Our border-watch patrols walk to their posts and need eyes beyond the next ridge.
We want an electric quadcopter with a steerable camera that they carry in on their backs.

1. Volume: 100 aircraft a year, built in our own small drone workshop. We cannot lay up carbon laminate.
2. Carrying: taken apart, no piece may be longer than 750 mm. It goes together in the field without tools.
3. Mistakes: arms, propellers, battery and payload must not fit in the wrong place or the wrong way round, even in poor light.
4. Take-off mass: 6.5 kg at most, ready to fly.
5. Flying size: it must fit a 1.6 m square with the rotors turning.
6. Endurance: one hour of hover on one charge. The battery is swapped by hand.
7. Payload: 0.5 kg, which includes the camera and everything that carries and steers it. It comes off as one unit.
8. View: a daylight camera with 10x zoom that turns all the way round without end, and tilts from level to straight down. The picture must stay steady at full zoom.
9. Wind: it holds position and heading in 10 m/s.
10. Link: live video and control over 5 km in open country.
11. Landing: it survives a level touchdown at 2 m/s. Standing on flat ground, the camera stays at least 70 mm clear at every tilt.
12. Weather: IP53.
13. Safety: one control on the aircraft makes every drive dead while it stands on the ground.

---

### An hour in the air sets the propellers

Hover power falls as the propellers grow. I plan on 5.8 kg, so each rotor lifts 57 / 4 = 14 N. With 660 mm propellers I estimate 460 W in all. Propellers of 500 mm would need 460 x 660 / 500 = 607 W.

Thirty 21700 cells, six in series and five in parallel, hold 30 x 3.6 x 5 = 540 Wh. With 15% kept back, that gives 540 x 0.85 / 460 = 1.0 h. Twenty-four cells save 0.4 kg but give only about 53 minutes. At the full 6.5 kg the hour shrinks to about 50 minutes, so mass has to be watched.

The motors stand 500 mm from the middle. The rotors then fit a square of 1.38 m, with over 30 mm between neighbouring discs in plan. A one-piece propeller is the longest item in the backpack.

### Rotors under the arms

Propellers above the arms would sweep everything beyond 170 mm from the middle. The antennas and satellite receivers would then have to crowd onto the hub. Hung below, the rotors leave the arms' tops free: antennas at 190 mm, receivers at 346 mm. Thrust also presses each propeller against its drive instead of pulling it off. The price is that no leg can stand under a motor, so the legs spread from the hull between the discs.

Each motor is a bought 170 rpm/V outrunner, which gives 60 / (2π x 170) = 0.056 N m/A. Hover takes an estimated 0.46 N m at 1,960 rpm against 0.6 rated; at 6.5 kg it would take 0.52. At 2,800 rpm, thrust doubles and torque reaches 0.93 N m against a peak of 1.0. I size the structure for 30 N per rotor.

Drag torque alone turns a quadcopter slowly. I roll each arm 7 degrees about itself, neighbours in opposite senses. The sideways thrust adds 14 x sin 7° x 0.5 = 0.85 N m to each rotor's 0.46, for 0.7% of the lift.

### Two spars that cross

Opposite arms balance each other, so their bending should pass straight through. Sockets moulded into a nylon hull would put a soft material in that path. Instead, two 22 mm aluminium tubes cross inside the hull, one 32 mm above the other, which leaves 10 mm between them. The hull places them, and takes up the lift and each arm's twist.

Each arm is a 20 x 24 mm aluminium tube with a 0.8 mm wall. Its weakest section lies at the 15 mm hole for the antenna's cable, 310 mm from the motor: 30 x 310 / 265 = 35 MPa. The spar's thinned end sees 30 x 470 / 330 = 43 MPa. Even trebled at a hole's edge, that is 129 MPa against a yield of 240 for 6061-T6, so strength is easy and vibration decides. I estimate that the arms ring at 21 to 28 Hz, below hover at 33 Hz. Bought carbon tube of twice the stiffness would bring a mode up to hover speed.

### Joints that refuse mistakes

A round spigot on each arm enters its spar by 42 mm, and one thumb screw holds it. A lug on the spigot's flange fits the hull's mouth only upright and only at a station of the right rotor hand. The electrical connector mates in the same push.

Each propeller sits on two drive pins and two key pins. The key pins stand at 14 mm radius for one hand and 10 mm for the other. A wrong propeller stands 10 mm out. With the right one the cap's thread reaches 9.5 mm into the nose, so here it cannot catch. The payload has a key on its neck. The battery's connector lies off centre inside a shroud, so a reversed pack cannot seat.

Two bent aluminium rails hold the battery. The aft one is its datum; the fore one leaves 1 mm for packs of different length. People will lift the aircraft by the pack, which puts about 17 N on each rail.

### Landing on springs

The legs are bought glass-epoxy tubes, 10 x 7 mm, splayed 36 degrees. I estimate 150 N on each foot at 2 m/s. The tube is on its own from 5 mm below the socket's mouth, where the stud inside it ends. There it sees 150 x 175 / 75 = 350 MPa, about half of what it bears. The legs give 2 x 2.9 J / 150 N = 39 mm. The camera, whose lowest sweep is 78 mm up, stays off the ground. A frame inside the hull joins the four leg sockets.

### A steady camera close to 0.5 kg

A fork with two arms would hold the camera more stiffly, but the second arm adds about 30 g. I use one milled arm and two hollow-shaft motors. Endless pan needs a slip ring, which sits in the pan motor's bore. The strap and pedestal under the tilt axis weigh about 30 g at 40 mm: 0.012 N m against the tilt motor's 0.06. Pan carries no weight about its axis in hover, and has 0.1 N m.

Four silicone balls of 0.6 N/mm carry about 0.36 kg and bounce at 13 Hz. They pass 1 / ((33/13)² - 1), about a fifth, of the shake in hover. There is no roll motor, so the horizon leans when the aircraft leans sideways.

### Making a hundred a year

The shells have many shapes and few copies, so they are sintered from PA12 powder without moulds. This asks for at least 0.2 mm of gap wherever one slips over another. Paint seals the hull, lid, pods, controller covers, domes, battery case and camera. Spars, spigots, seats and the yoke are turned or milled from 6061, while plates and rails are laser-cut from 5052. Motors, propellers, cells, antennas, radio and the camera's working block are bought.

### Keeping water out and wires in

The arms' wiring runs inside tubes and covers. It leaves the spars through 14 mm windows on their neutral axis. Foam gaskets are squeezed from 3 to 2 mm, O-rings seal the arms, and membrane vents let the hull and camera breathe. Each speed controller sits in a cover under its arm, and a heat pad joins it to an aluminium floor in the rotor's inflow. Inside the hull, aluminium bridges lead the radio's and encoder's heat into the long spar.

The fore and aft arms have seven-way plugs at the autopilot, so they cannot change places with the six-way supply or radio leads. The fore plug and the aft one, like some others, are told apart only by label. Crossed throttle leads would tip the aircraft over at take-off, so every aircraft, new or with its hull reopened, must first run its motors one by one without propellers, to show that the right one answers.

A latching button in the hull switches off the pack's transistors, and every supply with them. In flight the pack holds itself on, so a faulty button cannot drop the aircraft.

### Order of assembly and service

Spars and leg sockets are bonded into the hull first, then come connectors, boards and leads, and the lid closes on eight screws. Arms, gimbal and battery are built separately. In the field the order is legs, arms, payload, antennas, propellers, and the battery last, so that no hand holds a propeller while a pack can turn it. Each of these can be replaced without opening the hull.

### Check against the brief

- **Volume:** no piece needs carbon laid up in the shop; the hours for 100 a year are not costed, so it isn't shown that the workshop has them; they must be counted before release.
- **Carrying:** met; the propeller is 660 mm, an arm about 505 mm, and all field joints turn by hand.
- **Mistakes:** met for arms, propellers, battery and payload.
- **Take-off mass:** 5.8 kg by estimate; to be weighed.
- **Flying size:** met, 1.38 m.
- **Endurance:** 1.0 h with no margin; to be tested. Any shortfall must be made up by lighter parts or a sixth cell in each group.
- **Payload:** the gimbal and camera add up to slightly over 0.5 kg, so the damper plates must be lightened; to be weighed.
- **View:** pan is endless and tilt runs from 20 degrees up to 100 down: met. Steadiness at full zoom is to be tested. Without a roll motor, gusts turn the picture, or shift it when the camera looks straight down; how far must first be worked out, and a roll motor added if it is too much.
- **Wind:** about 0.09 m² at 10 m/s gives 5.4 N, a lean of 5 to 6 degrees; to be tested.
- **Link:** to be tested.
- **Landing:** clearance met: 78 mm at the worst tilt, and 74 mm once the aircraft's weight bends the legs. The 2 m/s touchdown is to be tested: one spot in the hull comes near the nylon's strength, and this is the limit, so the hull must be thickened there first.
- **IP53:** to be tested.
- **Safety:** not met: the button cuts every supply once the rotors no longer draw flight current, but not while they run at flight power on the ground. Before release it must stop them at any current on the ground, yet no single fault in the button, such as a latch shaken loose, may drop the aircraft in flight; both are to be tested. The model still lacks this change to the button.

One more weak spot remains. The pack may rock against the arms at about 34 Hz, close to hover. Its rails and the lid under them must be stiffened to move this clear of hover speed. The first aircraft gets a tap test, and the rotors are balanced.

design.py (build123d, millimetres) builds the pieces and their assembly, and ends with product, the parts list, where each made piece names the folder of its shop programs. Its other words: bodies: what moves as one, the first standing still; joins: how the copies of a body hold; joints: a tree, each at 0 in the pose drawn; order: each copy with the way it comes from, and how far; show: about six seconds of the product at work; yearly: how many are made in a year; spec: the ratings, loads, sizes and flows of such a product; drives: what moves each axis; tools: tool points with their payload; balances: it walks, flies, swims or balances; harnesses: wires and cables with their ends, holds and runs, cut to length. Part 1 of 3:

FILE: design.py
"""Surveillance quadcopter with four underslung rotors and a pan-tilt camera. The nose points to -y."""

from functools import cache
from math import atan, cos, hypot, pi, radians, sin, tan

from build123d import *


# Airframe
MOTOR_REACH = 500
SIDE_Z, LONG_Z = 269, 301  # the fore-and-aft spar crosses above the side spar
CANT = 7  # each arm is rolled about itself, so that its thrust helps its rotor's torque in yaw
SIDE_SPAR, LONG_SPAR = 78, 140  # half lengths
ARM_NAMES = ("port", "aft", "starboard", "fore")
HANDS = (1, -1, 1, -1)  # 1 turns anticlockwise, seen from above
ROTOR_ANGLES = (25, 100, 42, 15)
SPAR_ENDS = (SIDE_SPAR, LONG_SPAR) * 2
BOND = 0.1  # epoxy line between metals
PRINT_GAP, PRINT_BOND = 0.25, 0.2  # on each side, where a sintered piece slips over another or is bonded all round it

# Fasteners
CLEAR = {2: 2.4, 2.2: 2.5, 2.5: 2.9, 3: 3.4}
PITCH = {2: 0.4, 2.5: 0.45, 3: 0.5, 6: 1}
PILOT = 1.7  # for 2.2 thread-forming screws
SUNK_HEAD, SUNK_DEPTH = 6.72, 0.14  # ISO 10642 M3, just under the face
INSERT_D, INSERT_L, INSERT_HOLE = 4, 5, 7.5
FOAM, FOAM_GAP = 3, 2  # closed-cell seals, squeezed by a third

# Hull and lid; rows are height, width, length and corner radius
HULL_W, HULL_L, HULL_R = 112, 252, 30
BELLY_Z, SEAM_Z, LID_H = 250, 315, 13
HULL_WALL, LID_WALL, RIM = 1.5, 1.3, 4
HULL_ROWS = ((BELLY_Z, 76, 124, 26), (262, 95, 178, 29), (274, 106, 218, 30), (286, 111, 243, 30), (298, HULL_W, HULL_L, HULL_R))
LID_ROWS = ((0, HULL_W, HULL_L, HULL_R), (5, 109, 249, 29), (10, 99, 240, 26), (LID_H, 84, 228, 21))
LID_SCREWS = [(sx * x, sy * y) for x, y in ((48.5, 32), (42, 112)) for sx in (1, -1) for sy in (1, -1)]
LID_SEAT, LID_WASHER = 3, 1.2
COLLAR_L, COLLAR_W, COLLAR_H = 10, 28, 28
FRAME_HALF, FRAME_T, FRAME_TOP, FRAME_FLANGE, FRAME_WINDOW = 44, 2.5, 278, 9, (36, 14)  # joins the four leg bosses
DOUBLER_WALL, DOUBLER_D = 3, 46  # round each leg boss
SWITCH_Y, SWITCH_Z, SWITCH_D, SWITCH_L = 47, 305, 8, 14
VENT_AT, VENT_HOLE = (0, 54), 4

# Boards in the hull: middle, size and holes
DECK_Z, PCB, PCB_CORNER = 284, 1.6, 2
POWER_AT, POWER_SIZE = (28.5, 0), (31, 120)
POWER_HOLES = ((-12, -45), (12, -45), (-12, 45), (12, 45), (12, 16))
ARM_OUTLETS = ((7.5, 55), (0, 44), (7.5, -55), (0, -44))  # XT30
POWER_SOCKETS = {"autopilot": (8.5, 32), "encoder": (9, -35), "payload": (10, -20)}
PILOT_AT, PILOT_SIZE = (-28.5, 0), (31, 82)
PILOT_HOLES = ((-10.5, -36), (10.5, -36), (-10.5, 36), (10.5, 36))
PILOT_LINK = ["+5V", "VSENSE", "ENABLE", "SCL", "SDA", "GND"]
EMPTY = None  # a way without a wire: the fore and aft plugs have seven ways, so they can't be swapped with the six-way supply lead or radio link
PILOT_SOCKETS = {  # JST GH: reference, place and nets
    "power": ("J1", (7, 21), PILOT_LINK),
    "port": ("J2", (10, 12.5), ["THROTTLE1", "GND"]),
    "aft": ("J3", (1, 28.5), ["THROTTLE2", "GND", "+5V", "GNSS_TX2", "GNSS_RX2", "GND", EMPTY]),
    "starboard": ("J4", (10, -12.5), ["THROTTLE3", "GND"]),
    "fore": ("J5", (2, -26), ["THROTTLE4", "GND", "+5V", "GNSS_TX4", "GNSS_RX4", "GND", EMPTY]),
    "radio": ("J6", (0, 35.5), ["RADIO_TX", "RADIO_RX", "GND"]),
    "switch": ("J7", (-10, 26), ["ENABLE", "GND"]),
}
GROMMET_D, GROMMET_WAIST, GROMMET_LIP = 6.5, 4, 2
RADIO_AT, ENCODER_AT, MODULE_SIZE = (-28.5, 74), (-28.5, -74), (30, 46)
MODULE_HOLES = ((-12, -20), (12, -20), (-12, 20), (12, 20))
MODULE_SOCKET_H = 4.2
RADIO_SOCKETS = {"link": (-9, -10, 6), "serial": (3, -17, 3)}  # x, y, pins
RADIO_COAX = {"fore": (10, -10), "aft": (5, 19)}
ENCODER_SOCKETS = {"link": (-9, 10, 6), "supply": (3, 17, 2), "payload": (0, -18, 4)}
BRIDGE_W, BRIDGE_T, BRIDGE_REACH, BRIDGE_SEAT = 18, 3, 38, ((-2, -5), (-12, -5))  # heat bridges, from the long spar's axis
BLADE_X, BLADE_W, BLADE_L, BLADE_FLOAT = 22, 9, 26, 1  # battery connector
MATING_Z, MATING_GAP, BLADE_H = 1.5, 0.5, 7  # from the lid's top
SHROUD_H, SHROUD_WALL, SHROUD_GAP, WELL_GAP = 10, 1.3, 0.3, 1
SHROUD_W, SHROUD_L = BLADE_W + 2 * (SHROUD_GAP + SHROUD_WALL), BLADE_L + 2 * (BLADE_FLOAT + SHROUD_GAP + SHROUD_WALL)
BLADE_TAILS, BLADE_TAIL_D = [(x, y) for y in (9, -9) for x in (-2.2, 2.2)], 2.4

# Spars and arm plugs
SPAR_D, SPAR_WALL, SPAR_BORE, SPAR_SEAT = 22, 1.5, 20, 51
WINDOW_D, WINDOW_Y = 14, 62
SPIGOT_D, SPIGOT_L, SPIGOT_FLANGE, SPIGOT_BORE = 19.92, 42, 2, 11
SPIGOT_RECESS, SPIGOT_WALL = 24, 1.5
SEAL_BORE, SEAL_CORD, SEAL_GROOVE = 17.5, 1.5, (-5, -3)  # O-ring on each spigot; it stops short of the thumb screw's hole
KEY_D, KEY_PROUD, KEY_Z, KEY_BLEND = 6, 2, 4.5, 4.2  # lug on a spigot's flange; its side is the rotor's hand
PLUG_D, PLUG_SHELL, PLUG_PIN = 17, 10, 5
SOCKET_D, SOCKET_TAIL, SLEEVE_D, SLEEVE_L = 16, 5, 20.5, 7
PLUG_SCREW_X, PLUG_SCREW_TOP, SOCKET_SCREW_X, SOCKET_SCREW_TOP = -23, 9.8, -53.5, 12.5  # set screws that clock and keep the two halves
NOSE_D, NOSE_FLAT, NOSE_GAP = 14, 6, 0.1  # the D-shaped nose lines the halves up before the pins meet
LOCK_X = 8  # thumb screw, from the spar's end
CONTACTS = ((2.5, ((0, 4.5), (0, -4.5))), (3, ((0, 0),)), (1, tuple((x, y) for x in (4.5, -4.5) for y in (-2.5, 0, 2.5))))

# Arms, in each arm's frame: x outward from the aircraft's middle, z up from the tube's axis
TUBE_W, TUBE_H, TUBE_WALL, TUBE_R, TUBE_END = 20, 24, 0.8, 2, 476
TENON_W, TENON_H, TENON_L, TENON_R = 18, 22, 20, 5
WIRE_HOLE_X, WIRE_HOLE_D = 350, 15
SEAT_Z, SEAT_T, SEAT_D = -TENON_H / 2, 3.5, 38
SEAT_END = TUBE_END - MOTOR_REACH
SEAT_EARS = ((-10, 23), (-10, -23))
SEAT_POCKET = (SEAT_END - 13.5, 10, 15, 20, 4.2)  # middle, length, width, depth, corner
PEAK_SCREW_X, PEAK_SEAT = SEAT_END - 4, 13.5
EAR_SEAT = 2.5
POD_WALL, POD_RIM_Z, POD_BEAD = 1.2, -41, (0.6, 1.5)
POD_ROWS = ((-26, -1, 41), (-19, -2, 39), (-12, -5, 34.5), (-4, -10, 28), (4, -16, 21.5), (10, -21, 16.5), (PEAK_SEAT, SEAT_END, 13))  # height, middle, radius

# Speed controller under the arm, measured from ESC_X
ESC_X, ESC_SIZE, ESC_Z = 402, (80, 24), -29.4
ESC_HOLES = ((-37, 9), (37, -9))
ESC_SOCKETS = {"supply": (-36.5, -4.8), "signal": (-29.5, 5), "motor": (37, 2.2)}  # on the back of the board
COVER_W, COVER_WALL, COVER_TOP, COVER_RIM = 30, 1.2, -9, -32.5
COVER_TAIL, COVER_NOSE = -79, 55
PLATE_L, PLATE_T, PLATE_Z = 103, 1.5, COVER_RIM - FOAM_GAP
PLATE_SCREWS = [(x, y) for x in (46.5, -46.5) for y in (9.5, -9.5)]
PLATE_STOP_D = 4.6
LAMP_AT, LAMP_D = (-24, 8), 4
PAD_X, PAD_SIZE = 21, (18, 18, 2.5)

# Motor, from its mounting face toward the propeller
BASE_PILOT_D, BASE_PILOT, BASE_FLANGE, BASE_L, SHAFT_D = 18, 2, 5, 25, 6
BASE_PCD, BELL_PCD = 30, 23
STATOR_D, STATOR_BORE, STATOR_Z, STATOR_L, SLOTS, POLES = 62, 20, 14, 10, 24, 28
AIR_GAP, RING_D, RING_BORE, RING_Z = 0.4, 70, 67.2, 13
BELL_Z, BELL_T, BELL_HUB, BELL_PILOT_D, BELL_PILOT = 28, 2, 3, 17, 2
BELL_VENTS, VENT_CIRCLE, VENT_W, VENT_ARC = 6, 26.3, 9, 30
BELL_FACE = BELL_Z + BELL_T + BELL_HUB
LEAD_AT = (-25, 0, 6.5)
DUCT_Z, DUCT_L, DUCT_SIZE, DUCT_R = SEAT_Z - LEAD_AT[2], 4, (13, 8), 3

# Propeller and its adapter
ADAPTER_D, ADAPTER_END, ADAPTER_FLOOR = 29, 55, 3
SHIELD_D, SHIELD_WALL, SHIELD_SEAT, DISC_D, DISC_Z, DISC_ROOT, DISC_RIM = 40, 1.2, 6, 70, 41, 2, 1
BAR_T, BAR_W, BAR_L, PIN_D, PIN_L = 4, 9, 67, 4, 16
DRIVE_PINS, PIN_PRESS = ((29, 0), (-29, 0)), 0.02
HAND_PIN_D, HAND_PIN_L, HAND_PIN_REACH = 3, 14, {1: 14, -1: 10}  # inside the hub
PROP_R, PROP_PITCH, PROP_RISE, PROP_STEEPEST = 330, 216, 10, 18
PROP_HUB_D, PROP_HUB_H, PROP_BORE, PROP_PLANE = 36, 12.5, 12, -9.5
PROP_Z = ADAPTER_END + BAR_T
CAP_RING, CAP_RING_GAP = (6, 2), 1.5  # O-ring between cap and nose
NOSE_END = PROP_Z + PROP_HUB_H - CAP_RING_GAP
BLADE_ROWS = ((26, 5), (26, 5), (29, 5), (44, 4.5), (56, 4.1), (60, 3.8), (59, 3.5), (57, 3.2), (53, 3), (49, 2.8),
              (45, 2.5), (41, 2.3), (36, 2.1), (31, 1.9), (24, 1.7), (12, 1.4))  # chord and thickness at even steps
CAP_D, CAP_T, CAP_STUD = 38, 3, 11

# Legs, along each leg from the floor
FOOT_CIRCLE, SPLAY = 260, 36
LEG_D, LEG_WALL, LEG_START, LEG_END = 10, 1.5, 9, 319
FOOT_H, FOOT_TOP_D, FOOT_SOLE_D = 24, 12.5, 16
STUD_SHANK, STUD_COLLAR, STUD_THREAD = 22, 5, 10  # the shank fills the tube where it bears on the socket's mouth
LEG_RING, LEG_GROOVE = (8.5, 1), (-3.4, -2)  # O-ring whose drag keeps the leg from shaking loose
LEG_SOCKET_AT, LEG_SOCKET_L, LEG_SOCKET_D, LEG_FLANGE_D, LEG_FLANGE = 302, 33, 13, 16, 2

# Antennas and satellite receivers on the fore and aft arms
ANTENNA_X, ANTENNA_SEAT, ANTENNA_L, ANTENNA_D, KNUCKLE = 190, 25, 212, 16, 43
SMA_D, SMA_HOLE, SMA_PITCH = 6.35, 6.5, 25.4 / 36  # SMA bulkhead jack, 1/4-36
COAX_HOLE_D, NUT_T, JACK_FLATS = 15, 2, 8
DOME_X, DOME_WALL, SADDLE_TOP = 346, 1, 15
DOME_ROWS = ((0, 20, -86, 7), (18, 18, -58, 7), (36, 16, -33, 7), (54, 14, -12, 7))  # height, nose radius, tail's middle and radius
DOME_CROWN, DOME_CAP = ((59, 12, -8.5, 6), (61, 9, -6, 4.5)), (13, 2.5)
DOME_SCREWS = ((-27, 12.8), (-27, -12.8))
DOME_HOLE_X, DOME_HOLE_D = -43, 11

# Battery, from the lid's top
CASE_W, CASE_L, CASE_R, CASE_WALL, CASE_Z, CASE_TOP = 80, 229, 7, 1.3, 20, 103
CASE_BAND = (0.6, 7)
TRAY_Z, TRAY_KNEE, TRAY_TOP, TRAY_INSET, TRAY_WALL = 5, 16, 25, 5, 1.4
RELIEFS, RELIEF_D = ((-21.5, 70), (-21.5, -70)), 13  # let a failed cell's gas out under the pack, outside the hull
CELL_D, CELL_L, CELL_PITCH, CELL_Z = 21.2, 70.2, 22.4, 66.7  # 21700; ten columns, three rows
CELL_COLUMNS, CELL_ROWS = 10, 3
HOLDER_T, HOLDER_X, HOLDER_FEET, HOLDER_FOOT_Z = 11, 29.5, (-4 * CELL_PITCH, 4 * CELL_PITCH), 22
HOLDER_TENON, HOLDER_FLANGE = (11, 4.6, 6), 6
STRAP_T, STRAP_W, STRAP_TAB = 0.2, 14, (25, 16)
BMS_SIZE, BMS_Z = (58, 90), 12
BMS_HOLES = ((-25, -41), (-25, 41), (25, -20), (25, 20), (25, -41), (25, 41))
BMS_LEADS = (("J2", (-15, -31), "CELL0"), ("J3", (-15, 31), "CELL6"))
BMS_TAPS = (("J4", (-25, -27), ["CELL2", "CELL4"]), ("J5", (22, -30), ["CELL1", "CELL3", "CELL5"]))
RAIL_W, RAIL_T, RAIL_HALF, RAIL_LUG, RAIL_BEND, LATCH_Z = 18, 2, 112, 18, 2, 12.5
RAIL_SCREWS = [(0, y) for y in (-104, -35, 35, 104)]
RAIL_START, RAIL_CORNER, LATCH_HOLE = 27, 4, 4
RAIL_PLAY, COLLAR_HOLE = 1, 6.5  # at the fore rail
LATCH_DEPTH = 9.5  # takes a thumb screw's whole shank
RAIL_SLOTS = [(69, 48, 8), *((y, 5, CLEAR[3]) for _, y in RAIL_SCREWS[2:])]  # middle, length, width; the short ones let each rail be set to the connector
PROBE_AT, PROBE_L, PROBE_SOCKET = (-CELL_PITCH / 2, CELL_Z - CELL_PITCH), 8, (13, -19)  # thermistor under a middle cell
SEAL_Z, SEAL_W, SKID_X = TRAY_Z - FOAM_GAP, 3.6, 32.8

# Gimbal
NECK_D, NECK_Z, NECK_TOP, NECK_DECK, NECK_EAR = 58, 228.5, 254.3, 2.5, 4
PAYLOAD_SCREWS, NECK_KEY = ((0, 40), (0, -40)), 6
CONTACT_Y, CONTACT_SIZE, CONTACT_Z = -20, (18, 6), 254
PAN_D, PAN_L, PAN_BORE, PAN_PCD, PAN_Z = 40, 19, 12.6, 25, 227
SLIP_RING_D, SLIP_STUB_D = 12.4, 5
DAMPER_T, DAMPER_H, DAMPER_D, DAMPER_THREAD, DAMPER_PLATE = 2, 15, 14, 4.5, (134, 56)
DAMPERS = [(x, y) for x in (58, -58) for y in (21, -21)]
UPPER_Z = PAN_Z - DAMPER_T
LOWER_Z = UPPER_Z - DAMPER_H - DAMPER_T
HOOD_L, HOOD_WALL, HOOD_GAP, HOOD_SCREWS = 96, 1.2, 3, ((38, 25), (-38, 25))
PAN_LEAD_AT, PLATE_TIE_X = (0, -14), 42
CONTROL_X, CONTROL_SIZE = -38, (44, 26, 9)
CONTROL_HOLES = ((-17, 0), (17, 0))
TILT_D, TILT_L, TILT_BORE, TILT_PCD, TILT_Z = 35, 15, 7, 19, 141
YOKE_X, YOKE_T, YOKE_W, YOKE_HEAD, YOKE_FLOOR, YOKE_CHANNEL = 57, 9, 24, 36, 2.5, 11
YOKE_L, YOKE_RIB, CHANNEL_Z = LOWER_Z - TILT_Z, (YOKE_W + YOKE_CHANNEL) / 4, (YOKE_T + YOKE_FLOOR) / 2
YOKE_SCREWS = [(YOKE_X + YOKE_T / 2, y) for y in (YOKE_RIB, -YOKE_RIB)]
YOKE_COVER_SCREWS, YOKE_COVER_T = [(x, y) for x in (YOKE_RIB, -YOKE_RIB) for y in (24, 52)], 1
TILT_LEAD_AT, YOKE_TIE_Y, CAMERA_TIE = (0, 12), 40, (24.5, 15)
YOKE_TIE_HOLES = ((3.5, YOKE_TIE_Y), (-3.5, YOKE_TIE_Y))
YOKE_GROMMET_Y, YOKE_DRAIN, CAMERA_VENT = 58, 3, (0, -32)
CAMERA_X, CAMERA_W, CAMERA_H, CAMERA_R, CAMERA_WALL = -13, 70, 68, 22, 1.3
CAMERA_FRONT, CAMERA_SEAM, CAMERA_BACK = -48, 22, 50
CAMERA_SCREWS, CAMERA_CAP_SCREWS, CAP_SEAT = ((10, 0), (-10, 0)), ((0, 26.5), (0, -26.5)), 3
CAMERA_LEDGE, SLEEVE_RING, SLEEVE_GAP = 4.5, (8.5, 1), 0.8  # seats of the cap's gasket and the sleeve's O-ring
BLOCK_W, BLOCK_H, BLOCK_BACK, SENSOR_AT = 40, 42, 34, (12, 27)
LENS_D, LENS_SEAT, LENS_L, WINDOW_GLASS, GLASS_T = 55, 50, 6, 46, 2
LENS_TABS, LENS_TAB_D = ((0, 29.2), (0, -29.2)), 8
PEDESTAL_D, PEDESTAL_H = 36, 18.5
CRADLE_T, CRADLE_W, CRADLE_HEAD, CRADLE_BEND, CRADLE_KNEE, CRADLE_SLOPE = 4, 18, 28, 5, 32, 35  # rings at 60 Hz, above the rotors' 33 to 47
CRADLE_X, CRADLE_BORE = YOKE_X - TILT_L, 9
CRADLE_DROP = CAMERA_H / 2 + PEDESTAL_H + CRADLE_T / 2
CRADLE_HOLES = [(CAMERA_X - CRADLE_X + x, y) for x, y in CAMERA_SCREWS]
STOP_PIN_D, STOP_PIN_L, STOP_PIN_AT = 3, YOKE_T + TILT_L + CRADLE_T, (YOKE_RIB, 18)
STOP_LUG_W, STOP_LUG_L, STOP_LUG_LEAN = 5, 21.5, 15

# Frames
FLIP = Rot(180, 0, 0)
ARMS = [Rot(0, 0, 90 * k) * Pos(0, 0, (SIDE_Z, LONG_Z)[k % 2]) * Rot(CANT * HANDS[k], 0, 0) for k in range(4)]
ROOTS = [arm * Pos(end, 0, 0) for arm, end in zip(ARMS, SPAR_ENDS)]
TIPS = [arm * Pos(MOTOR_REACH, 0, 0) for arm in ARMS]
COVERS = [arm * Pos(ESC_X, 0, 0) for arm in ARMS]
ESCS = [cover * Pos(0, 0, ESC_Z) * Rot(0, 180, 0) for cover in COVERS]
PLATES = [cover * Pos(0, 0, PLATE_Z) * Rot(0, 180, 0) for cover in COVERS]
MOTORS = [tip * Pos(0, 0, SEAT_Z) * FLIP for tip in TIPS]
ROTORS = [motor * Rot(0, 0, -angle) for motor, angle in zip(MOTORS, ROTOR_ANGLES)]
MASTS = [arm * Pos(ANTENNA_X, 0, 0) * Rot(CANT, 0, 0) * Pos(0, 0, ANTENNA_SEAT) for arm in ARMS[1::2]]
DOMES = [arm * Pos(DOME_X, 0, SADDLE_TOP) for arm in ARMS[1::2]]
LEGS = [Rot(0, 0, 45 + 90 * k) * Pos(FOOT_CIRCLE, 0, 0) * Rot(0, -SPLAY, 0) for k in range(4)]
BATTERY = Pos(0, 0, SEAM_Z + LID_H)
ALONG_X = Plane.YZ.location
BRIDGES = [Pos(0, y + BRIDGE_W / 2, LONG_Z) * Rot(90, 0, 0) for _, y in (RADIO_AT, ENCODER_AT)]
BRIDGE_Z = DECK_Z - PAD_SIZE[2] - BRIDGE_T
YOKE = Pos(YOKE_X, 0, TILT_Z) * ALONG_X
CAMERA = Pos(CAMERA_X, 0, TILT_Z)

CUT = Mode.SUBTRACT
MIDDLE = ((0, 0),)


# Features that the pieces share

def shifted(points, by):
    return [(x + by[0], y + by[1]) for x, y in points]


def bolt_circle(d):
    return [(d / 2 * cos(radians(a)), d / 2 * sin(radians(a))) for a in (45, 135, 225, 315)]


def rod(d, start, end, at=MIDDLE, plane=Plane.XY, mode=Mode.ADD):
    """Round bosses or holes along a plane's normal."""
    with BuildSketch(plane.offset(start)) as sketch, Locations(*at):
        Circle(d / 2)
    extrude(sketch.sketch, end - start, mode=mode)


def oblong(w, h, r=0, plane=Plane.XY, at=MIDDLE):
    with BuildSketch(plane) as sketch, Locations(*at):
        RectangleRounded(w, h, r) if r else Rectangle(w, h)
    return sketch.sketch


def pad(w, h, start, end, r=0, at=MIDDLE, plane=Plane.XY, mode=Mode.ADD):
    """Rectangular pads or pockets along a plane's normal."""
    extrude(oblong(w, h, r, plane.offset(start), at), end - start, mode=mode)


def outline(points, plane=Plane.XY):
    with BuildSketch(plane) as sketch:
        with BuildLine():
            Polyline(*points, close=True)
        make_face()
    return sketch.sketch


def turned(profile, mode=Mode.ADD):
    """A profile of (diameter, z) revolved about z."""
    revolve(outline([(d / 2, z) for d, z in profile], Plane.XZ), Axis.Z, mode=mode)


def inset_rows(rows, wall):
    """The rows of a shell's inside: where the skin leans, the wall is wider in plan."""
    inner = []
    for k, (z, w, length, r) in enumerate(rows):
        a, b = rows[max(k - 1, 0)], rows[min(k + 1, len(rows) - 1)]
        across, along = (wall * hypot(1, (b[i] - a[i]) / 2 / (b[0] - a[0])) for i in (1, 2))
        inner.append((z, w - 2 * across, length - 2 * along, r - wall))
    return inner


def lofted(rows, mode=Mode.ADD):
    loft([oblong(w, length, r, Plane.XY.offset(z)) for z, w, length, r in rows], mode=mode)


def hull_band(inset, start, end, mode=Mode.ADD):
    pad(HULL_W - 2 * inset, HULL_L - 2 * inset, start, end, HULL_R - inset, mode=mode)


def ring(bore, d, length):
    with BuildPart() as part:
        rod(d, 0, length)
        rod(bore, 0, length, mode=CUT)
    return part.part


def bare_board(size, holes, hole_d=CLEAR[2.2], plated=()):
    with BuildPart() as board:
        pad(*size, 0, PCB, PCB_CORNER)
        for d, at in ((hole_d, holes), *plated):
            rod(d, 0, PCB, at, mode=CUT)
    return board.part



def spigot_flange(hand):
    """Its lug lets an arm into a collar only upright, and only at a station of its own hand."""
    with BuildSketch() as flange:
        RectangleRounded(TUBE_W, TUBE_H, TUBE_R)
        with Locations((hand * (TUBE_W / 2 + KEY_PROUD - KEY_D / 2), KEY_Z)):
            Circle(KEY_D / 2)
        fillet(flange.vertices().filter_by(lambda v: abs(abs(v.X) - TUBE_W / 2) < 0.01 and abs(v.Y - KEY_Z) < KEY_D / 2), KEY_BLEND)
    return flange.sketch


def make_hull():
    rim_z = SEAM_Z - FOAM_GAP
    posts = shifted(POWER_HOLES, POWER_AT) + shifted(PILOT_HOLES, PILOT_AT) + shifted(MODULE_HOLES, RADIO_AT) + shifted(MODULE_HOLES, ENCODER_AT)
    waist_z = HULL_ROWS[-1][0]
    mouths = [offset(spigot_flange(hand), PRINT_GAP) for hand in HANDS]
    with BuildPart() as doublers:
        for leg in LEGS:
            rod(DOUBLER_D, LEG_SOCKET_AT, LEG_SOCKET_AT + LEG_SOCKET_L + 6, plane=Plane(leg))
        lofted(inset_rows(HULL_ROWS, DOUBLER_WALL), CUT)
    with BuildPart() as frame:
        pad(2 * FRAME_HALF + FRAME_T, 2 * FRAME_HALF, BELLY_Z, FRAME_TOP)
        pad(HULL_W, FRAME_T, BELLY_Z, FRAME_TOP, at=((0, FRAME_HALF), (0, -FRAME_HALF)))
        pad(2 * FRAME_HALF - FRAME_T, 2 * FRAME_HALF - FRAME_T, BELLY_Z, FRAME_TOP, mode=CUT)
        pad(HULL_W, FRAME_FLANGE, FRAME_TOP - FRAME_T, FRAME_TOP, at=((0, FRAME_HALF), (0, -FRAME_HALF)))
        pad(*FRAME_WINDOW, -HULL_L, HULL_L, 6, [(0, (BELLY_Z + FRAME_TOP) / 2 - 1)], Plane.XZ, CUT)
    with BuildPart() as room:
        lofted(inset_rows(HULL_ROWS, HULL_WALL)[:-1] + [(waist_z, HULL_W - 2 * HULL_WALL, HULL_L - 2 * HULL_WALL, HULL_R - HULL_WALL)])
        split(bisect_by=Plane.XY.offset(BELLY_Z + HULL_WALL))
        hull_band(HULL_WALL, waist_z, rim_z - 2)
        hull_band(RIM, rim_z - 2, SEAM_Z)
        rod(5.5, BELLY_Z, DECK_Z, posts, mode=CUT)
        rod(NECK_D + 4, BELLY_Z, NECK_TOP + 2, mode=CUT)
        rod(9, BELLY_Z, BELLY_Z + INSERT_HOLE + 1, PAYLOAD_SCREWS, mode=CUT)
        pad(NECK_KEY + 4, NECK_KEY + 4, BELLY_Z, NECK_TOP + 1.6, at=[(NECK_D / 2, 0)], mode=CUT)
        rod(5.5, BELLY_Z, BRIDGE_Z, (RADIO_AT, ENCODER_AT), mode=CUT)
        add(doublers.part, mode=CUT)
        add(frame.part, mode=CUT)
        for leg in LEGS:
            rod(LEG_SOCKET_D + 4.8, LEG_SOCKET_AT, LEG_SOCKET_AT + LEG_SOCKET_L + 3, plane=Plane(leg), mode=CUT)
        for root in ROOTS:
            rod(SPAR_D + 3.6, -38, 0, plane=Plane(root * ALONG_X), mode=CUT)
            pad(22, 15, SPAR_D / 2 - 3.5, SPAR_D / 2 + 1.7, 2, [(SOCKET_SCREW_X + 7.5, 0)], Plane(root), CUT)  # the socket's screw also places the spar
        for x, y in LID_SCREWS:  # webs from the lid's bosses to the wall
            pad(12, 4, SEAM_Z - 9, SEAM_Z, at=[(x + (6 if x > 0 else -6), y)], mode=CUT)
    with BuildPart() as hull:
        lofted(HULL_ROWS)
        hull_band(0, waist_z, rim_z)
        for root in ROOTS:
            pad(COLLAR_W, COLLAR_H, -36, COLLAR_L, 5, plane=Plane(root * ALONG_X))
        hull_band(-0.4, rim_z, SEAM_Z + 5, CUT)
        for leg in LEGS:
            rod(LEG_SOCKET_D + 5, LEG_SOCKET_AT + LEG_FLANGE, LEG_SOCKET_AT + LEG_SOCKET_L, plane=Plane(leg))
        add(room.part, mode=CUT)
        rod(2 * INSERT_D, SEAM_Z - 9.5, SEAM_Z, LID_SCREWS)  # the bosses limit the gasket's squeeze
        rod(INSERT_D, SEAM_Z - INSERT_HOLE, SEAM_Z, LID_SCREWS, mode=CUT)
        rod(PILOT, DECK_Z - 6, DECK_Z, posts, mode=CUT)
        rod(PILOT, DECK_Z - 8.5, DECK_Z, shifted(PILOT_HOLES, PILOT_AT), mode=CUT)
        for root, keyed in zip(ROOTS, mouths):
            mouth = Plane(root * ALONG_X)
            rod(SPAR_D + 2 * PRINT_BOND, -60, COLLAR_L, plane=mouth, mode=CUT)
            extrude(mouth * keyed, COLLAR_L, dir=mouth.z_dir, mode=CUT)  # sets the arm's cant
            loft([oblong(TUBE_W + more, TUBE_H + more, TUBE_R, mouth.offset(x)) for more, x in ((0, COLLAR_L - 1), (1.4, COLLAR_L))], mode=CUT)
            rod(LATCH_HOLE, -TUBE_H, 0, [(-LOCK_X, 0)], Plane(root), CUT)
            rod(7, -TUBE_H, LID_WASHER - COLLAR_H / 2, [(-LOCK_X, 0)], Plane(root), CUT)
            rod(CLEAR[3], 0, COLLAR_H / 2, [(SOCKET_SCREW_X, 0)], Plane(root), CUT)
        for leg in LEGS:
            rod(LEG_SOCKET_D + 2 * PRINT_BOND, LEG_SOCKET_AT, LEG_SOCKET_AT + LEG_SOCKET_L + 1, plane=Plane(leg), mode=CUT)
        rod(NECK_D + 0.6, BELLY_Z, NECK_TOP + 0.3, mode=CUT)
        pad(NECK_KEY + 0.6, NECK_KEY + 0.6, BELLY_Z, NECK_TOP + 0.3, at=[(NECK_D / 2, 0)], mode=CUT)
        pad(CONTACT_SIZE[0] + 2 * PRINT_GAP, CONTACT_SIZE[1] + 2 * PRINT_GAP, NECK_TOP, NECK_TOP + 2, at=[(0, CONTACT_Y)], mode=CUT)
        rod(INSERT_D, BELLY_Z, BELLY_Z + INSERT_HOLE, PAYLOAD_SCREWS, mode=CUT)
        rod(VENT_HOLE, BELLY_Z, BELLY_Z + HULL_WALL, [VENT_AT], mode=CUT)
        rod(SWITCH_D + 2 * PRINT_GAP, -HULL_W / 2, -HULL_W / 2 + HULL_WALL, [(SWITCH_Y, SWITCH_Z)], Plane.YZ, CUT)
    return hull.part


def round_shroud(margin, start, end, at=((BLADE_X, 0),), mode=Mode.ADD):
    pad(SHROUD_W + 2 * margin, SHROUD_L + 2 * margin, start, end, 2 + margin, at, mode=mode)


def make_lid():
    with BuildPart() as room:
        lofted(inset_rows(LID_ROWS, LID_WALL))
        pad(HULL_W, HULL_L, 2, LID_H - LID_WALL, mode=Mode.INTERSECT)
        hull_band(RIM, 0, 2)
        rod(9.6, 0, LID_H, LID_SCREWS, mode=CUT)
        rod(8, LID_H - INSERT_HOLE - 1, LID_H, RAIL_SCREWS, mode=CUT)
        pad(HULL_W, 1.2, LID_H - 5, LID_H, at=RAIL_SCREWS, mode=CUT)  # ribs under the battery
        pad(HULL_W, 20, LID_H - 3.5, LID_H, at=RAIL_SCREWS[::3], mode=CUT)  # carries the pull of the rails to the end walls
    with BuildPart() as lid:
        lofted(LID_ROWS)
        add(room.part, mode=CUT)
        round_shroud(SEAL_W, LID_H, LID_H + SEAL_Z)
        round_shroud(0, LID_H, LID_H + SHROUD_H)  # stands above the blades, and guides the pack's socket onto them
        chamfer(lid.faces().sort_by(Axis.Z)[-1].edges(), 0.5)
        round_shroud(-SHROUD_WALL, 0, LID_H + SHROUD_H, mode=CUT)
        rod(CLEAR[3], 0, LID_SEAT, LID_SCREWS, mode=CUT)
        rod(7, LID_SEAT, LID_H, LID_SCREWS, mode=CUT)
        rod(INSERT_D, LID_H - INSERT_HOLE, LID_H, RAIL_SCREWS, mode=CUT)
    return lid.part


def make_hub_gasket():
    with BuildPart() as gasket:
        hull_band(0.4, 0, FOAM)
        hull_band(3.4, 0, FOAM, CUT)
    return gasket.part


def make_sealing_washer():
    return ring(3.05, 6.35, LID_WASHER)


def make_connector_seal():
    with BuildPart() as seal:
        round_shroud(SEAL_W, 0, FOAM, MIDDLE)
        round_shroud(0.3, 0, FOAM, MIDDLE, CUT)
    return seal.part


def spar_locks(half, hand):
    """Planes on the spar's axis whose normals point out through its two thumb-screw holes."""
    return [Plane((end * (half - LOCK_X), 0, 0), z_dir=(0, end * hand * sin(radians(CANT)), -cos(radians(CANT)))) for end in (1, -1)]


def spar_taps(half, hand):
    """The same for the two tapped holes opposite, whose screws hold the sockets."""
    return [Plane((end * (half + SOCKET_SCREW_X), 0, 0), z_dir=-lock.z_dir) for end, lock in zip((1, -1), spar_locks(half, hand))]


def spar_mouth(half):
    return [(SPAR_BORE + 0.8, half), (SPAR_BORE, half - 0.7), (SPAR_BORE, half - SPAR_SEAT), (SPAR_D - 2 * SPAR_WALL, half - SPAR_SEAT)]


def spar(half, hand, windows):
    end = [(SPAR_D, half), *spar_mouth(half)]
    with BuildPart() as tube:
        revolve(outline([(x, d / 2) for d, x in end] + [(-x, d / 2) for d, x in end[::-1]]), Axis.X)
        rod(WINDOW_D, -SPAR_D, SPAR_D, [(x, 0) for x in windows], Plane.XZ, CUT)  # on the neutral axis
        for lock in spar_locks(half, hand):
            rod(CLEAR[3], 0, SPAR_D, plane=lock, mode=CUT)
        for tap in spar_taps(half, hand):
            rod(3, 0, SPAR_D, plane=tap, mode=CUT)  # M3
    return tube.part


def make_side_spar():
    return spar(SIDE_SPAR, 1, (0,))


def make_long_spar():
    return spar(LONG_SPAR, -1, (WINDOW_Y, -WINDOW_Y))


def rail_slots():
    with BuildSketch() as slots:
        for y, length, width in RAIL_SLOTS:
            with Locations((0, y)):
                SlotOverall(length, width, rotation=90)
    return slots.sketch


def battery_rail(reach, hole):
    with BuildPart() as rail:
        pad(2 * (reach + RAIL_T), 4 * RAIL_LUG, -RAIL_W / 2, RAIL_W / 2, RAIL_BEND + RAIL_T, [(0, 2 * RAIL_LUG)], Plane.YZ)
        pad(2 * reach, 4 * RAIL_LUG - 2 * RAIL_T, -RAIL_W, RAIL_W, RAIL_BEND, [(0, 2 * RAIL_LUG)], Plane.YZ, CUT)
        split(bisect_by=Plane.XY.offset(RAIL_LUG), keep=Keep.BOTTOM)
        split(bisect_by=Plane.XZ.offset(-RAIL_START), keep=Keep.BOTTOM)
        fillet(rail.edges().filter_by(Axis.Y).group_by(Axis.Z)[-1] + rail.edges().filter_by(Axis.Z).group_by(Axis.Y)[0], RAIL_CORNER)
        rod(hole, -CASE_L, CASE_L, [(0, LATCH_Z)], Plane.XZ, CUT)
        extrude(rail_slots(), RAIL_T, mode=CUT)
    return rail.part


def make_aft_rail():
    """The pack's datum: the thumb screw clamps the pack to this lug."""
    return battery_rail(RAIL_HALF, LATCH_HOLE)


def make_fore_rail():
    """Stands clear of the longest pack; the thumb screw seats on the pack, and its collar is a pin in this lug."""
    return battery_rail(RAIL_HALF + RAIL_PLAY, COLLAR_HOLE)


def make_socket_sleeve():
    return ring(SOCKET_D, SLEEVE_D, SLEEVE_L)


def connector_nose(gap, z):
    with BuildSketch() as nose:
        Circle(NOSE_D / 2 + gap)
        split(bisect_by=Plane.YZ.offset(NOSE_FLAT + gap), keep=Keep.BOTTOM)
    return Pos(0, 0, z) * nose.sketch


def make_arm_socket():
    tip = SPAR_SEAT - SPIGOT_L + PLUG_SHELL - MATING_GAP
    with BuildPart() as socket:
        rod(SOCKET_D - BOND, -SOCKET_TAIL, SLEEVE_L)
        rod(SOCKET_D + 2, SLEEVE_L, SLEEVE_L + 1)
        extrude(connector_nose(0, 0), tip)
        chamfer(socket.faces().sort_by(Axis.Z)[-1].edges(), 0.7)
        for d, places in CONTACTS:
            rod(d, tip - PLUG_PIN - 1, tip, places, mode=CUT)
        rod(3.2, -SOCKET_D, -NOSE_FLAT, [(0, SPAR_SEAT + SOCKET_SCREW_X)], Plane.XZ, CUT)
    return socket.part


def make_arm_plug():
    with BuildPart() as plug:
        rod(PLUG_D - BOND, 0, SPIGOT_RECESS)
        extrude(connector_nose(NOSE_GAP, 0), PLUG_SHELL, mode=CUT)
        for d, places in CONTACTS:
            rod(d, PLUG_SHELL - PLUG_PIN, PLUG_SHELL, places)
        rod(3.2, -PLUG_D, 4 - PLUG_SCREW_TOP, [(0, SPIGOT_L + PLUG_SCREW_X)], Plane.XZ, CUT)
    return plug.part


def bridge_profile():
    (right, top), (left, _) = BRIDGE_SEAT
    sole = BRIDGE_Z - LONG_Z
    with BuildSketch() as profile:
        with BuildLine():
            Polyline((-BRIDGE_REACH, sole), (left + BRIDGE_T, sole), (right, -SPAR_D / 2 - 2), (right, top), (left, top), (left, sole + BRIDGE_T), (-BRIDGE_REACH, sole + BRIDGE_T), close=True)
        make_face()
        fillet(profile.vertices().sort_by_distance((left, sole + BRIDGE_T))[0], 4.2)
        Circle(SPAR_D / 2 + BOND, mode=CUT)
    return profile.sketch


def make_heat_bridge():
    """Leads a module's heat into the long spar and out along the arm in the rotor's wash: 15 K/W."""
    with BuildPart() as bridge:
        extrude(bridge_profile(), BRIDGE_W)
    return bridge.part


def make_power_board():
    return bare_board(POWER_SIZE, POWER_HOLES, plated=[(BLADE_TAIL_D, shifted(BLADE_TAILS, (BLADE_X - POWER_AT[0], 0)))])


def make_autopilot():
    return bare_board(PILOT_SIZE, PILOT_HOLES, GROMMET_WAIST)


def make_grommet():
    with BuildPart() as grommet:
        rod(GROMMET_D, 0, GROMMET_LIP)
        rod(GROMMET_WAIST, GROMMET_LIP, GROMMET_LIP + PCB)
        rod(GROMMET_D, GROMMET_LIP + PCB, 2 * GROMMET_LIP + PCB)
        rod(2.3, 0, 2 * GROMMET_LIP + PCB, mode=CUT)
    return grommet.part


def module(sockets, can_y, coax=()):
    with BuildPart() as unit:
        add(bare_board(MODULE_SIZE, MODULE_HOLES))
        pad(26, 20, PCB, PCB + 3, 1, [(0, can_y)])  # screening can
        for x, y, pins in sockets.values():  # JST GH
            pad(1.25 * pins + 3.25, 4.3, PCB, PCB + MODULE_SOCKET_H, at=[(x, y)])
        if coax:  # U.FL
            rod(2, PCB, PCB + 1.3, coax)
    return unit.part


def make_radio():
    return module(RADIO_SOCKETS, 5, list(RADIO_COAX.values()))


def make_video_encoder():
    return module(ENCODER_SOCKETS, -4)


def blades(root, tip, play, mode):
    """They lie lengthwise, so that the pack floats that way. The signal blades make last and break first."""
    pad(1, 6 + 2 * play, root, tip, at=((0, 7.5), (0, -7.5)), mode=mode)
    pad(0.6, 2 + 2 * play, root, tip - 2, at=((2.5, 0), (0, 0), (-2.5, 0)), mode=mode)


def make_battery_socket():
    """The pack's half: its contacts lie in slots, and its face above the skids."""
    with BuildPart() as socket:
        pad(BLADE_W, BLADE_L, 0, BMS_Z - MATING_Z, 1)
        chamfer(socket.faces().sort_by(Axis.Z)[0].edges(), 0.8)
        blades(0, BLADE_H + 1, BLADE_FLOAT, CUT)
    return socket.part


def make_battery_plug():
    height = SEAM_Z + LID_H + MATING_Z - MATING_GAP - DECK_Z - PCB
    with BuildPart() as plug:
        pad(BLADE_W, BLADE_L, 0, height, 1)
        chamfer(plug.faces().sort_by(Axis.Z)[-1].edges(), 0.8)
        blades(height, height + MATING_GAP + BLADE_H, 0, Mode.ADD)
    return plug.part


def make_power_switch():
    with BuildPart() as switch:
        turned([(0, -SWITCH_L), (SWITCH_D - 1.5, -SWITCH_L), (SWITCH_D - 1.5, -8), (SWITCH_D, -8), (SWITCH_D, 0), (11, 0), (10, 1.2), (6, 1.2), (6, 2), (0, 2)])
    return switch.part


def make_vent(d):
    with BuildPart() as vent:
        rod(d, 0, 0.4)
    return vent.part


def make_spring_contacts():
    with BuildPart() as block:
        pad(*CONTACT_SIZE, 1, 7)
        pad(CONTACT_SIZE[0], CONTACT_SIZE[1] + 3, NECK_TOP + 2 - CONTACT_Z, NECK_TOP + 3 - CONTACT_Z)
        rod(1, 0, 1, [(2.54 * (k - 2.5), 0) for k in range(6)])
    return block.part


# On their spars they ring at 21 to 28 Hz, which the rotors pass on the way up to hover (33 Hz). A balanced rotor shakes them with 0.3 N.

def tube_holes(masted):
    """Station, diameter and side (1 is the top) of each hole in an arm's tube."""
    holes = [(WIRE_HOLE_X, WIRE_HOLE_D, -1), (MOTOR_REACH + PEAK_SCREW_X, CLEAR[2.5], 1)]
    return holes + [(ANTENNA_X, COAX_HOLE_D, 1), (DOME_X + DOME_HOLE_X, DOME_HOLE_D, 1)] * masted


def arm_tube(spar_end, masted):
    with BuildPart() as tube:
        with BuildSketch(Plane.YZ.offset(SPIGOT_FLANGE)):
            RectangleRounded(TUBE_W, TUBE_H, TUBE_R)
            RectangleRounded(TUBE_W - 2 * TUBE_WALL, TUBE_H - 2 * TUBE_WALL, TUBE_R - TUBE_WALL, mode=CUT)
        extrude(amount=TUBE_END - spar_end - SPIGOT_FLANGE)
        for x, d, side in tube_holes(masted):
            rod(d, 0, side * TUBE_H, [(x - spar_end, 0)], mode=CUT)
    return tube.part


def make_side_arm():
    return arm_tube(SIDE_SPAR, False)


def make_mast_arm():
    return arm_tube(LONG_SPAR, True)


SPIGOT_OUTSIDE = [(SPIGOT_D - 1, -SPIGOT_L), (SPIGOT_D, 1.5 - SPIGOT_L), (SPIGOT_D, 0)]
SPIGOT_INSIDE = [(PLUG_D + 0.6, -SPIGOT_L), (PLUG_D, 0.3 - SPIGOT_L), (PLUG_D, SPIGOT_RECESS - SPIGOT_L), (SPIGOT_BORE, SPIGOT_RECESS + 1 - SPIGOT_L)]


def spigot_pocket(plane=Plane.XY):
    return oblong(TENON_W - 2 * SPIGOT_WALL, TENON_H - 2 * SPIGOT_WALL, 4.5, plane)


def arm_spigot(hand):
    with BuildPart() as spigot:
        turned([(0, -SPIGOT_L), *SPIGOT_OUTSIDE, (0, 0)])
        extrude(spigot_flange(hand), SPIGOT_FLANGE)
        pad(TENON_W, TENON_H, SPIGOT_FLANGE, SPIGOT_FLANGE + TENON_L, TENON_R)
        extrude(spigot_pocket(Plane.XY.offset(SPIGOT_FLANGE)), TENON_L, mode=CUT)
        turned([(0, -SPIGOT_L), *SPIGOT_INSIDE, (SPIGOT_BORE, SPIGOT_FLANGE), (0, SPIGOT_FLANGE)], CUT)
        turned([(SEAL_BORE, z) for z in SEAL_GROOVE] + [(SPAR_D, z) for z in SEAL_GROOVE[::-1]], CUT)
        rod(3, 0, SPIGOT_D, [(0, -LOCK_X)], Plane.XZ, CUT)  # M3
        rod(3, -SPIGOT_D, 0, [(0, PLUG_SCREW_X)], Plane.XZ, CUT)  # M3
    return spigot.part


def make_arm_spigot():
    return arm_spigot(1)


def make_mast_arm_spigot():
    return arm_spigot(-1)


def make_o_ring(bore, cord):
    with BuildPart() as seal:
        Torus((bore + cord) / 2, cord / 2)
    return seal.part


def seat_plan():
    with BuildSketch() as plan:
        Circle(SEAT_D / 2)
        Rectangle(TENON_L - SEAT_END, TENON_W, align=(Align.MAX, Align.CENTER))
        for x, y in SEAT_EARS:
            SlotCenterPoint((x / 2, y / 2), (x, y), 7)
        fillet(plan.vertices().filter_by(lambda v: abs(hypot(v.X, v.Y) - SEAT_D / 2) < 0.01 and v.X < 0), 4.2)
    return plan.sketch


def make_motor_seat():
    middle, length, width, depth, corner = SEAT_POCKET
    with BuildPart() as seat:
        extrude(seat_plan(), SEAT_T)
        pad(TENON_L, TENON_W, 0, TENON_H, at=[(SEAT_END - TENON_L / 2, 0)])
        for z in (0, TENON_H):  # rebates clear the tube's inner corners
            pad(TENON_L, 2, z - 1, z + 1, at=[(SEAT_END - TENON_L / 2, y) for y in (TENON_W / 2, -TENON_W / 2)], mode=CUT)
        rod(6, 0, 1, [(SEAT_END, side * (TENON_W / 2 + 2)) for side in (1, -1)], mode=CUT)
        pad(length, width, TENON_H - depth, TENON_H, corner, [(middle, 0)], mode=CUT)
        rod(BASE_PILOT_D, 0, SEAT_T, mode=CUT)
        rod(CLEAR[3], 0, SEAT_T, bolt_circle(BASE_PCD), mode=CUT)
        rod(2.5, 0, SEAT_T, SEAT_EARS, mode=CUT)  # M2.5
        rod(2.5, TENON_H - 7, TENON_H, [(PEAK_SCREW_X, 0)], mode=CUT)
    return seat.part


def pod_body(rows):
    with BuildPart() as body:
        for z, middle, radius in rows:
            with BuildSketch(Plane.XY.offset(z)), Locations(Pos(middle, 0) * Rot(0, 0, 180)):
                Circle(radius)
        loft()
        extrude(body.faces().sort_by(Axis.Z)[0], rows[0][0] - POD_RIM_Z)
    return body.part


def make_pod():
    ear_z, (seam_z, seam_x, seam_r) = SEAT_Z + SEAT_T, POD_ROWS[0]
    with BuildPart() as room:
        add(pod_body([(z, middle, radius - POD_WALL * (1.6 if k else 1)) for k, (z, middle, radius) in enumerate(POD_ROWS)]))
        split(bisect_by=Plane.XY.offset(TUBE_H / 2), keep=Keep.BOTTOM)
        rod(7.4, ear_z, TUBE_H, SEAT_EARS, mode=CUT)
    with BuildPart() as pod:
        add(pod_body(POD_ROWS))
        rod(2 * (seam_r + POD_BEAD[0]), seam_z - POD_BEAD[1] - 0.5, seam_z - 0.5, [(seam_x, 0)])  # bead between dome and skirt
        add(room.part, mode=CUT)
        pad(30, TUBE_W + 0.4, POD_RIM_Z, TUBE_H / 2, at=[(SEAT_END - 15, 0)], mode=CUT)  # drops over the tube
        rod(CLEAR[2.5], ear_z, TUBE_H, (*SEAT_EARS, (PEAK_SCREW_X, 0)), mode=CUT)
        rod(5.2, ear_z + EAR_SEAT, TUBE_H, SEAT_EARS, mode=CUT)
    return pod.part


def cover_body(inset, top, bottom):
    half, floor, nose = COVER_W / 2 - inset, PLATE_L / 2 - inset, COVER_NOSE - inset
    section = [(half, COVER_RIM), (half, COVER_TOP - 5 - inset / 2), (half - 3.7, COVER_TOP - inset / 2)]
    side = [(COVER_TAIL + 2 * inset, COVER_TOP), (-floor + inset, COVER_RIM), (floor, COVER_RIM), (nose, COVER_RIM + 5), (nose, COVER_TOP)]
    with BuildPart() as body:
        extrude(outline(side, Plane.XZ), COVER_W, both=True)
        extrude(outline(section + [(-y, z) for y, z in section[::-1]], Plane.YZ), PLATE_L, both=True, mode=Mode.INTERSECT)
        pad(-2 * COVER_TAIL - 2, COVER_W, bottom, top, mode=Mode.INTERSECT)
    return body.part


def cover_opening():
    return oblong(ESC_SIZE[0] + 2, ESC_SIZE[1] + 1, 1.5)

def make_controller_cover():
    board_screws = [(-x, y) for x, y in ESC_HOLES]
    under, hole = -TUBE_H / 2, [(WIRE_HOLE_X - ESC_X, 0)]
    duct = [(0, DUCT_Z)]
    with BuildPart() as room:
        add(cover_body(COVER_WALL, under - COVER_WALL, COVER_RIM + 1.5))
        pad(5.5, 8, COVER_RIM, COVER_RIM + 8, 1, [(x, y * 1.12) for x, y in PLATE_SCREWS], mode=CUT)
        pad(5.5, 9, ESC_Z, ESC_Z + 7, 2, [(x, y * 1.2) for x, y in board_screws], mode=CUT)
    with BuildPart() as cover:
        add(cover_body(0, COVER_TOP, COVER_RIM))
        pad(TUBE_W - 0.4, 10.6, COVER_NOSE, COVER_NOSE + DUCT_L, 1, duct, Plane.YZ)  # duct for the motor's leads
        add(room.part, mode=CUT)
        pad(2 * PLATE_L, TUBE_W + 2 * PRINT_GAP, under, 0, mode=CUT)
        rod(WIRE_HOLE_D - 2 * PRINT_GAP, under, under + 1.5, hole)  # locates the cover and lines the hole
        rod(WIRE_HOLE_D - 2.4, under - 3, under + 1.5, hole, mode=CUT)
        pad(*DUCT_SIZE, COVER_NOSE - 3, COVER_NOSE + DUCT_L, DUCT_R, duct, Plane.YZ, CUT)
        extrude(Pos(0, 0, COVER_RIM) * cover_opening(), 1.5, mode=CUT)
        rod(PLATE_STOP_D, PLATE_Z, COVER_RIM, PLATE_SCREWS)  # the screws clamp on these, and the gasket's squeeze is set
        rod(PILOT, PLATE_Z, PLATE_Z + 6.5, PLATE_SCREWS, mode=CUT)
        rod(PILOT, ESC_Z, ESC_Z + 6, board_screws, mode=CUT)
    return cover.part


def make_cooling_plate():
    with BuildPart() as plate:
        pad(PLATE_L, COVER_W, 0, PLATE_T, 2)
        rod(CLEAR[2.2], 0, PLATE_T, PLATE_SCREWS, mode=CUT)
        rod(LAMP_D + BOND, 0, PLATE_T, [LAMP_AT], mode=CUT)
    return plate.part


def make_cover_gasket():
    with BuildPart() as gasket:
        pad(PLATE_L, COVER_W, 0, FOAM, 2)
        extrude(cover_opening(), FOAM, mode=CUT)
        rod(PLATE_STOP_D, 0, FOAM, PLATE_SCREWS, mode=CUT)
    return gasket.part


def make_lead_grommet():
    """Slit with a knife, to go round the motor's three leads behind their plug; sealant fills the gaps between them"""
    with BuildPart() as grommet:
        pad(DUCT_SIZE[0] + 1, DUCT_SIZE[1] + 1, 0, DUCT_L, DUCT_R + 0.5)
        rod(4.7, 0, DUCT_L, mode=CUT)
    return grommet.part


def make_speed_controller():
    supply, motor = ESC_SOCKETS["supply"], ESC_SOCKETS["motor"]
    pins = shifted(((0, 2.5), (0, -2.5)), supply) + shifted(((0, 3.5), (0, 0), (0, -3.5)), motor)  # XT30 and MR30
    feet = shifted(((10, 5.5), (10, -5.5)), supply) + shifted(((-5, 6.5), (-5, -6.5)), motor)
    return bare_board(ESC_SIZE, ESC_HOLES, plated=[(1.9, pins), (1, feet)])


def make_thermal_pad():
    with BuildPart() as gap_filler:
        pad(*PAD_SIZE[:2], -PAD_SIZE[2], 0)
    return gap_filler.part


def make_lamp_lens():
    with BuildPart() as lens:
        turned([(0, -2), (LAMP_D, -2), (LAMP_D, PLATE_T), (LAMP_D + 2, PLATE_T), (LAMP_D, PLATE_T + 1), (0, PLATE_T + 1.3)])
    return lens.part


# Lift motor, bought complete and balanced

def make_stator():
    with BuildPart() as stator:
        with BuildSketch(Plane.XY.offset(STATOR_Z)):
            Circle(STATOR_D / 2)
            with PolarLocations(STATOR_D / 2 - 5, SLOTS, 180 / SLOTS):
                Rectangle(12, 1.6, mode=CUT)
            with PolarLocations(14.5, 6):
                Circle(3, mode=CUT)
        extrude(amount=STATOR_L)
        with Locations((0, 0, STATOR_Z + STATOR_L / 2)), PolarLocations(STATOR_D / 2 - 6.5, SLOTS):
            Box(8, 4.8, STATOR_L + 5)  # coils
        pad(3, 8, LEAD_AT[2] - 2, STATOR_Z - 2, at=[(LEAD_AT[0] + 1.5, 0)])  # sleeved lead-out
        rod(BASE_PILOT_D - 0.05, -BASE_PILOT, 0)
        chamfer(stator.edges().sort_by(Axis.Z)[0], 0.4)
        rod(SEAT_D - 1, 0, BASE_FLANGE)
        rod(STATOR_BORE, BASE_FLANGE, BASE_L)  # bearing tube
        rod(SHAFT_D + 0.1, -BASE_PILOT, BASE_L, mode=CUT)
        rod(3, 0, BASE_FLANGE, bolt_circle(BASE_PCD), mode=CUT)  # M3
    return stator.part


def bell_vents():
    with BuildSketch() as vents:
        for k in range(BELL_VENTS):
            with BuildLine(mode=Mode.PRIVATE):
                arc = CenterArc((0, 0), VENT_CIRCLE, 360 * k / BELL_VENTS - VENT_ARC / 2, VENT_ARC)
            SlotArc(arc, VENT_W)
    return vents.sketch


def make_motor_bell():
    with BuildPart() as bell:
        with BuildSketch(Plane.XY.offset(STATOR_Z)):  # magnets
            Circle(RING_BORE / 2 + 0.5)
            Circle(STATOR_D / 2 + AIR_GAP, mode=CUT)
            with PolarLocations(RING_BORE / 2 - 2, POLES):
                Rectangle(3.9, 1.4, mode=CUT)
        extrude(amount=STATOR_L)
        turned([(0, BELL_Z), (RING_BORE, BELL_Z), (RING_BORE, RING_Z), (RING_D, RING_Z), (RING_D, BELL_Z + BELL_T), (SHIELD_D, BELL_Z + BELL_T), (SHIELD_D, BELL_FACE), (0, BELL_FACE)])
        rod(BELL_PILOT_D - 0.04, BELL_FACE, BELL_FACE + BELL_PILOT)
        rod(SHAFT_D, -BASE_PILOT - 1, BELL_Z)
        rod(SHAFT_D + 3, BASE_L + 0.05, BELL_Z)  # shoulder
        rod(SHAFT_D + 3, -BASE_PILOT - 2, -BASE_PILOT - 0.05)  # retainer
        extrude(bell_vents(), BELL_FACE, dir=(0, 0, 1), mode=CUT)
        rod(3, BELL_Z, BELL_FACE, bolt_circle(BELL_PCD), mode=CUT)  # M3
    return bell.part


# Propeller, bought in balanced pairs, and its hub

ADAPTER_NOSE = [(PROP_BORE - 1.65, NOSE_END), (PROP_BORE - 0.05, NOSE_END - 0.8), (PROP_BORE - 0.05, ADAPTER_END), (ADAPTER_D, ADAPTER_END), (ADAPTER_D, BELL_FACE)]
ADAPTER_INSIDE = [(BELL_PILOT_D + 0.8, BELL_FACE), (BELL_PILOT_D, BELL_FACE + 0.4), (BELL_PILOT_D, ADAPTER_END - ADAPTER_FLOOR)]


def make_propeller_adapter():
    with BuildPart() as adapter:
        turned([*ADAPTER_NOSE, *ADAPTER_INSIDE, (6, ADAPTER_END - ADAPTER_FLOOR), (6, NOSE_END)])  # M6
        rod(CLEAR[3], BELL_FACE, ADAPTER_END, bolt_circle(BELL_PCD), mode=CUT)
    return adapter.part


def make_spray_shield():
    bore = ADAPTER_D + 2 * PRINT_BOND
    with BuildPart() as shield:
        rod(SHIELD_D, BELL_FACE, ADAPTER_END - 0.4)
        face = [(ADAPTER_D, DISC_ROOT / 2), (SHIELD_D, DISC_ROOT / 2), (DISC_D, DISC_RIM / 2)]
        turned([(d, DISC_Z + z) for d, z in face] + [(d, DISC_Z - z) for d, z in face[::-1]])
        rod(SHIELD_D - 2 * SHIELD_WALL, BELL_FACE + SHIELD_WALL, ADAPTER_END, mode=CUT)
        rod(bore + 2 * SHIELD_WALL, BELL_FACE, BELL_FACE + SHIELD_SEAT)
        rod(bore, BELL_FACE, ADAPTER_END, mode=CUT)
    return shield.part


def hand_pins(hand):
    """They hold a propeller that is of the wrong hand, upside down or off its drive pins so far out that the cap can't catch."""
    return [(0, HAND_PIN_REACH[hand]), (0, -HAND_PIN_REACH[hand])]


def drive_bar(hand):
    with BuildPart() as bar:
        with BuildSketch() as plan:
            Circle(PROP_HUB_D / 2)
            SlotOverall(BAR_L, BAR_W)
            fillet(plan.vertices().filter_by(lambda v: abs(v.X) < PROP_HUB_D / 2), 3)
        extrude(amount=BAR_T)
        rod(PROP_BORE, 0, BAR_T, mode=CUT)  # H7, centred by the same nose as the propeller
        with Locations(Plane.XY.offset(BAR_T)), Locations(*bolt_circle(BELL_PCD)):
            CounterSinkHole(CLEAR[3] / 2, SUNK_HEAD / 2 + SUNK_DEPTH, counter_sink_angle=90)
        rod(PIN_D - PIN_PRESS, 0, BAR_T, DRIVE_PINS, mode=CUT)
        rod(HAND_PIN_D - PIN_PRESS, 0, BAR_T, hand_pins(hand), mode=CUT)
    return bar.part


def make_drive_bar_ccw():
    return drive_bar(1)


def make_drive_bar_cw():
    return drive_bar(-1)


def blade_sections(hand):
    """Back and face of the aerofoil at each station from tip to tip, both running toward +y."""
    steps, sections = len(BLADE_ROWS) - 1, []
    for k in range(-steps, steps + 1):
        (chord, thick), x = BLADE_ROWS[abs(k)], PROP_R * k / steps
        foil = min(max((abs(k) - 1) / 3, 0), 1)  # an ellipse at the root, a cambered aerofoil from the fourth station
        angle = foil * min(atan(PROP_PITCH / (2 * pi * max(abs(x), 1))), radians(PROP_STEEPEST))
        lead = hand if k >= 0 else -hand
        curves = []
        for side in (1, -1):
            points = []
            for turn in (pi * i / 8 for i in range(9)):
                t = (1 - cos(turn)) / 2
                ahead = chord * (0.5 - 0.25 * foil - t)
                height = 0.14 * foil * chord * t * (1 - t) + side * thick / 2 * sin(turn) * (1 + 0.4 * foil * cos(turn))
                points.append(Vector(x, lead * ahead * cos(angle), PROP_PLANE + PROP_RISE * (x / PROP_R) ** 2 + ahead * sin(angle) + height))
            ends = [Vector(0, chord / 100, way * side * thick / 5) for way in (1, -1)]
            curves.append(Edge.make_spline(points[::-lead], ends, parameters=list(range(9)), scale=False))
        sections.append(curves)
    return sections


def propeller(hand):
    with BuildPart() as prop:
        loft([Face(Wire(curves)) for curves in blade_sections(hand)])
        rod(PROP_HUB_D, -PROP_HUB_H, 0)
        rod(PROP_BORE, -PROP_HUB_H, 0, mode=CUT)
        rod(PIN_D + 0.3, -PROP_HUB_H - 1, 0, DRIVE_PINS, mode=CUT)
        rod(HAND_PIN_D + 0.5, BAR_T - HAND_PIN_L - 0.5, 0, hand_pins(hand), mode=CUT)
    return prop.part


def make_propeller_ccw():
    return propeller(1)


def make_propeller_cw():
    return propeller(-1)


def stud_profile(length):
    """An M6 stud standing on z = 0, from its tip to its relief."""
    return [(4.4, length), (6, length - 0.8), (6, 2), (4.6, 2), (4.6, 0)]


def make_propeller_cap():
    """Keeps the propeller on, locked by a squeezed O-ring. The pins carry the torque, and thrust presses the hub against the drive bar."""
    with BuildPart() as cap:
        turned([(0, CAP_STUD), *stud_profile(CAP_STUD), (CAP_D - 0.8, 0), (CAP_D, -0.4), (CAP_D, -CAP_T), (0, -CAP_T)])
    return cap.part
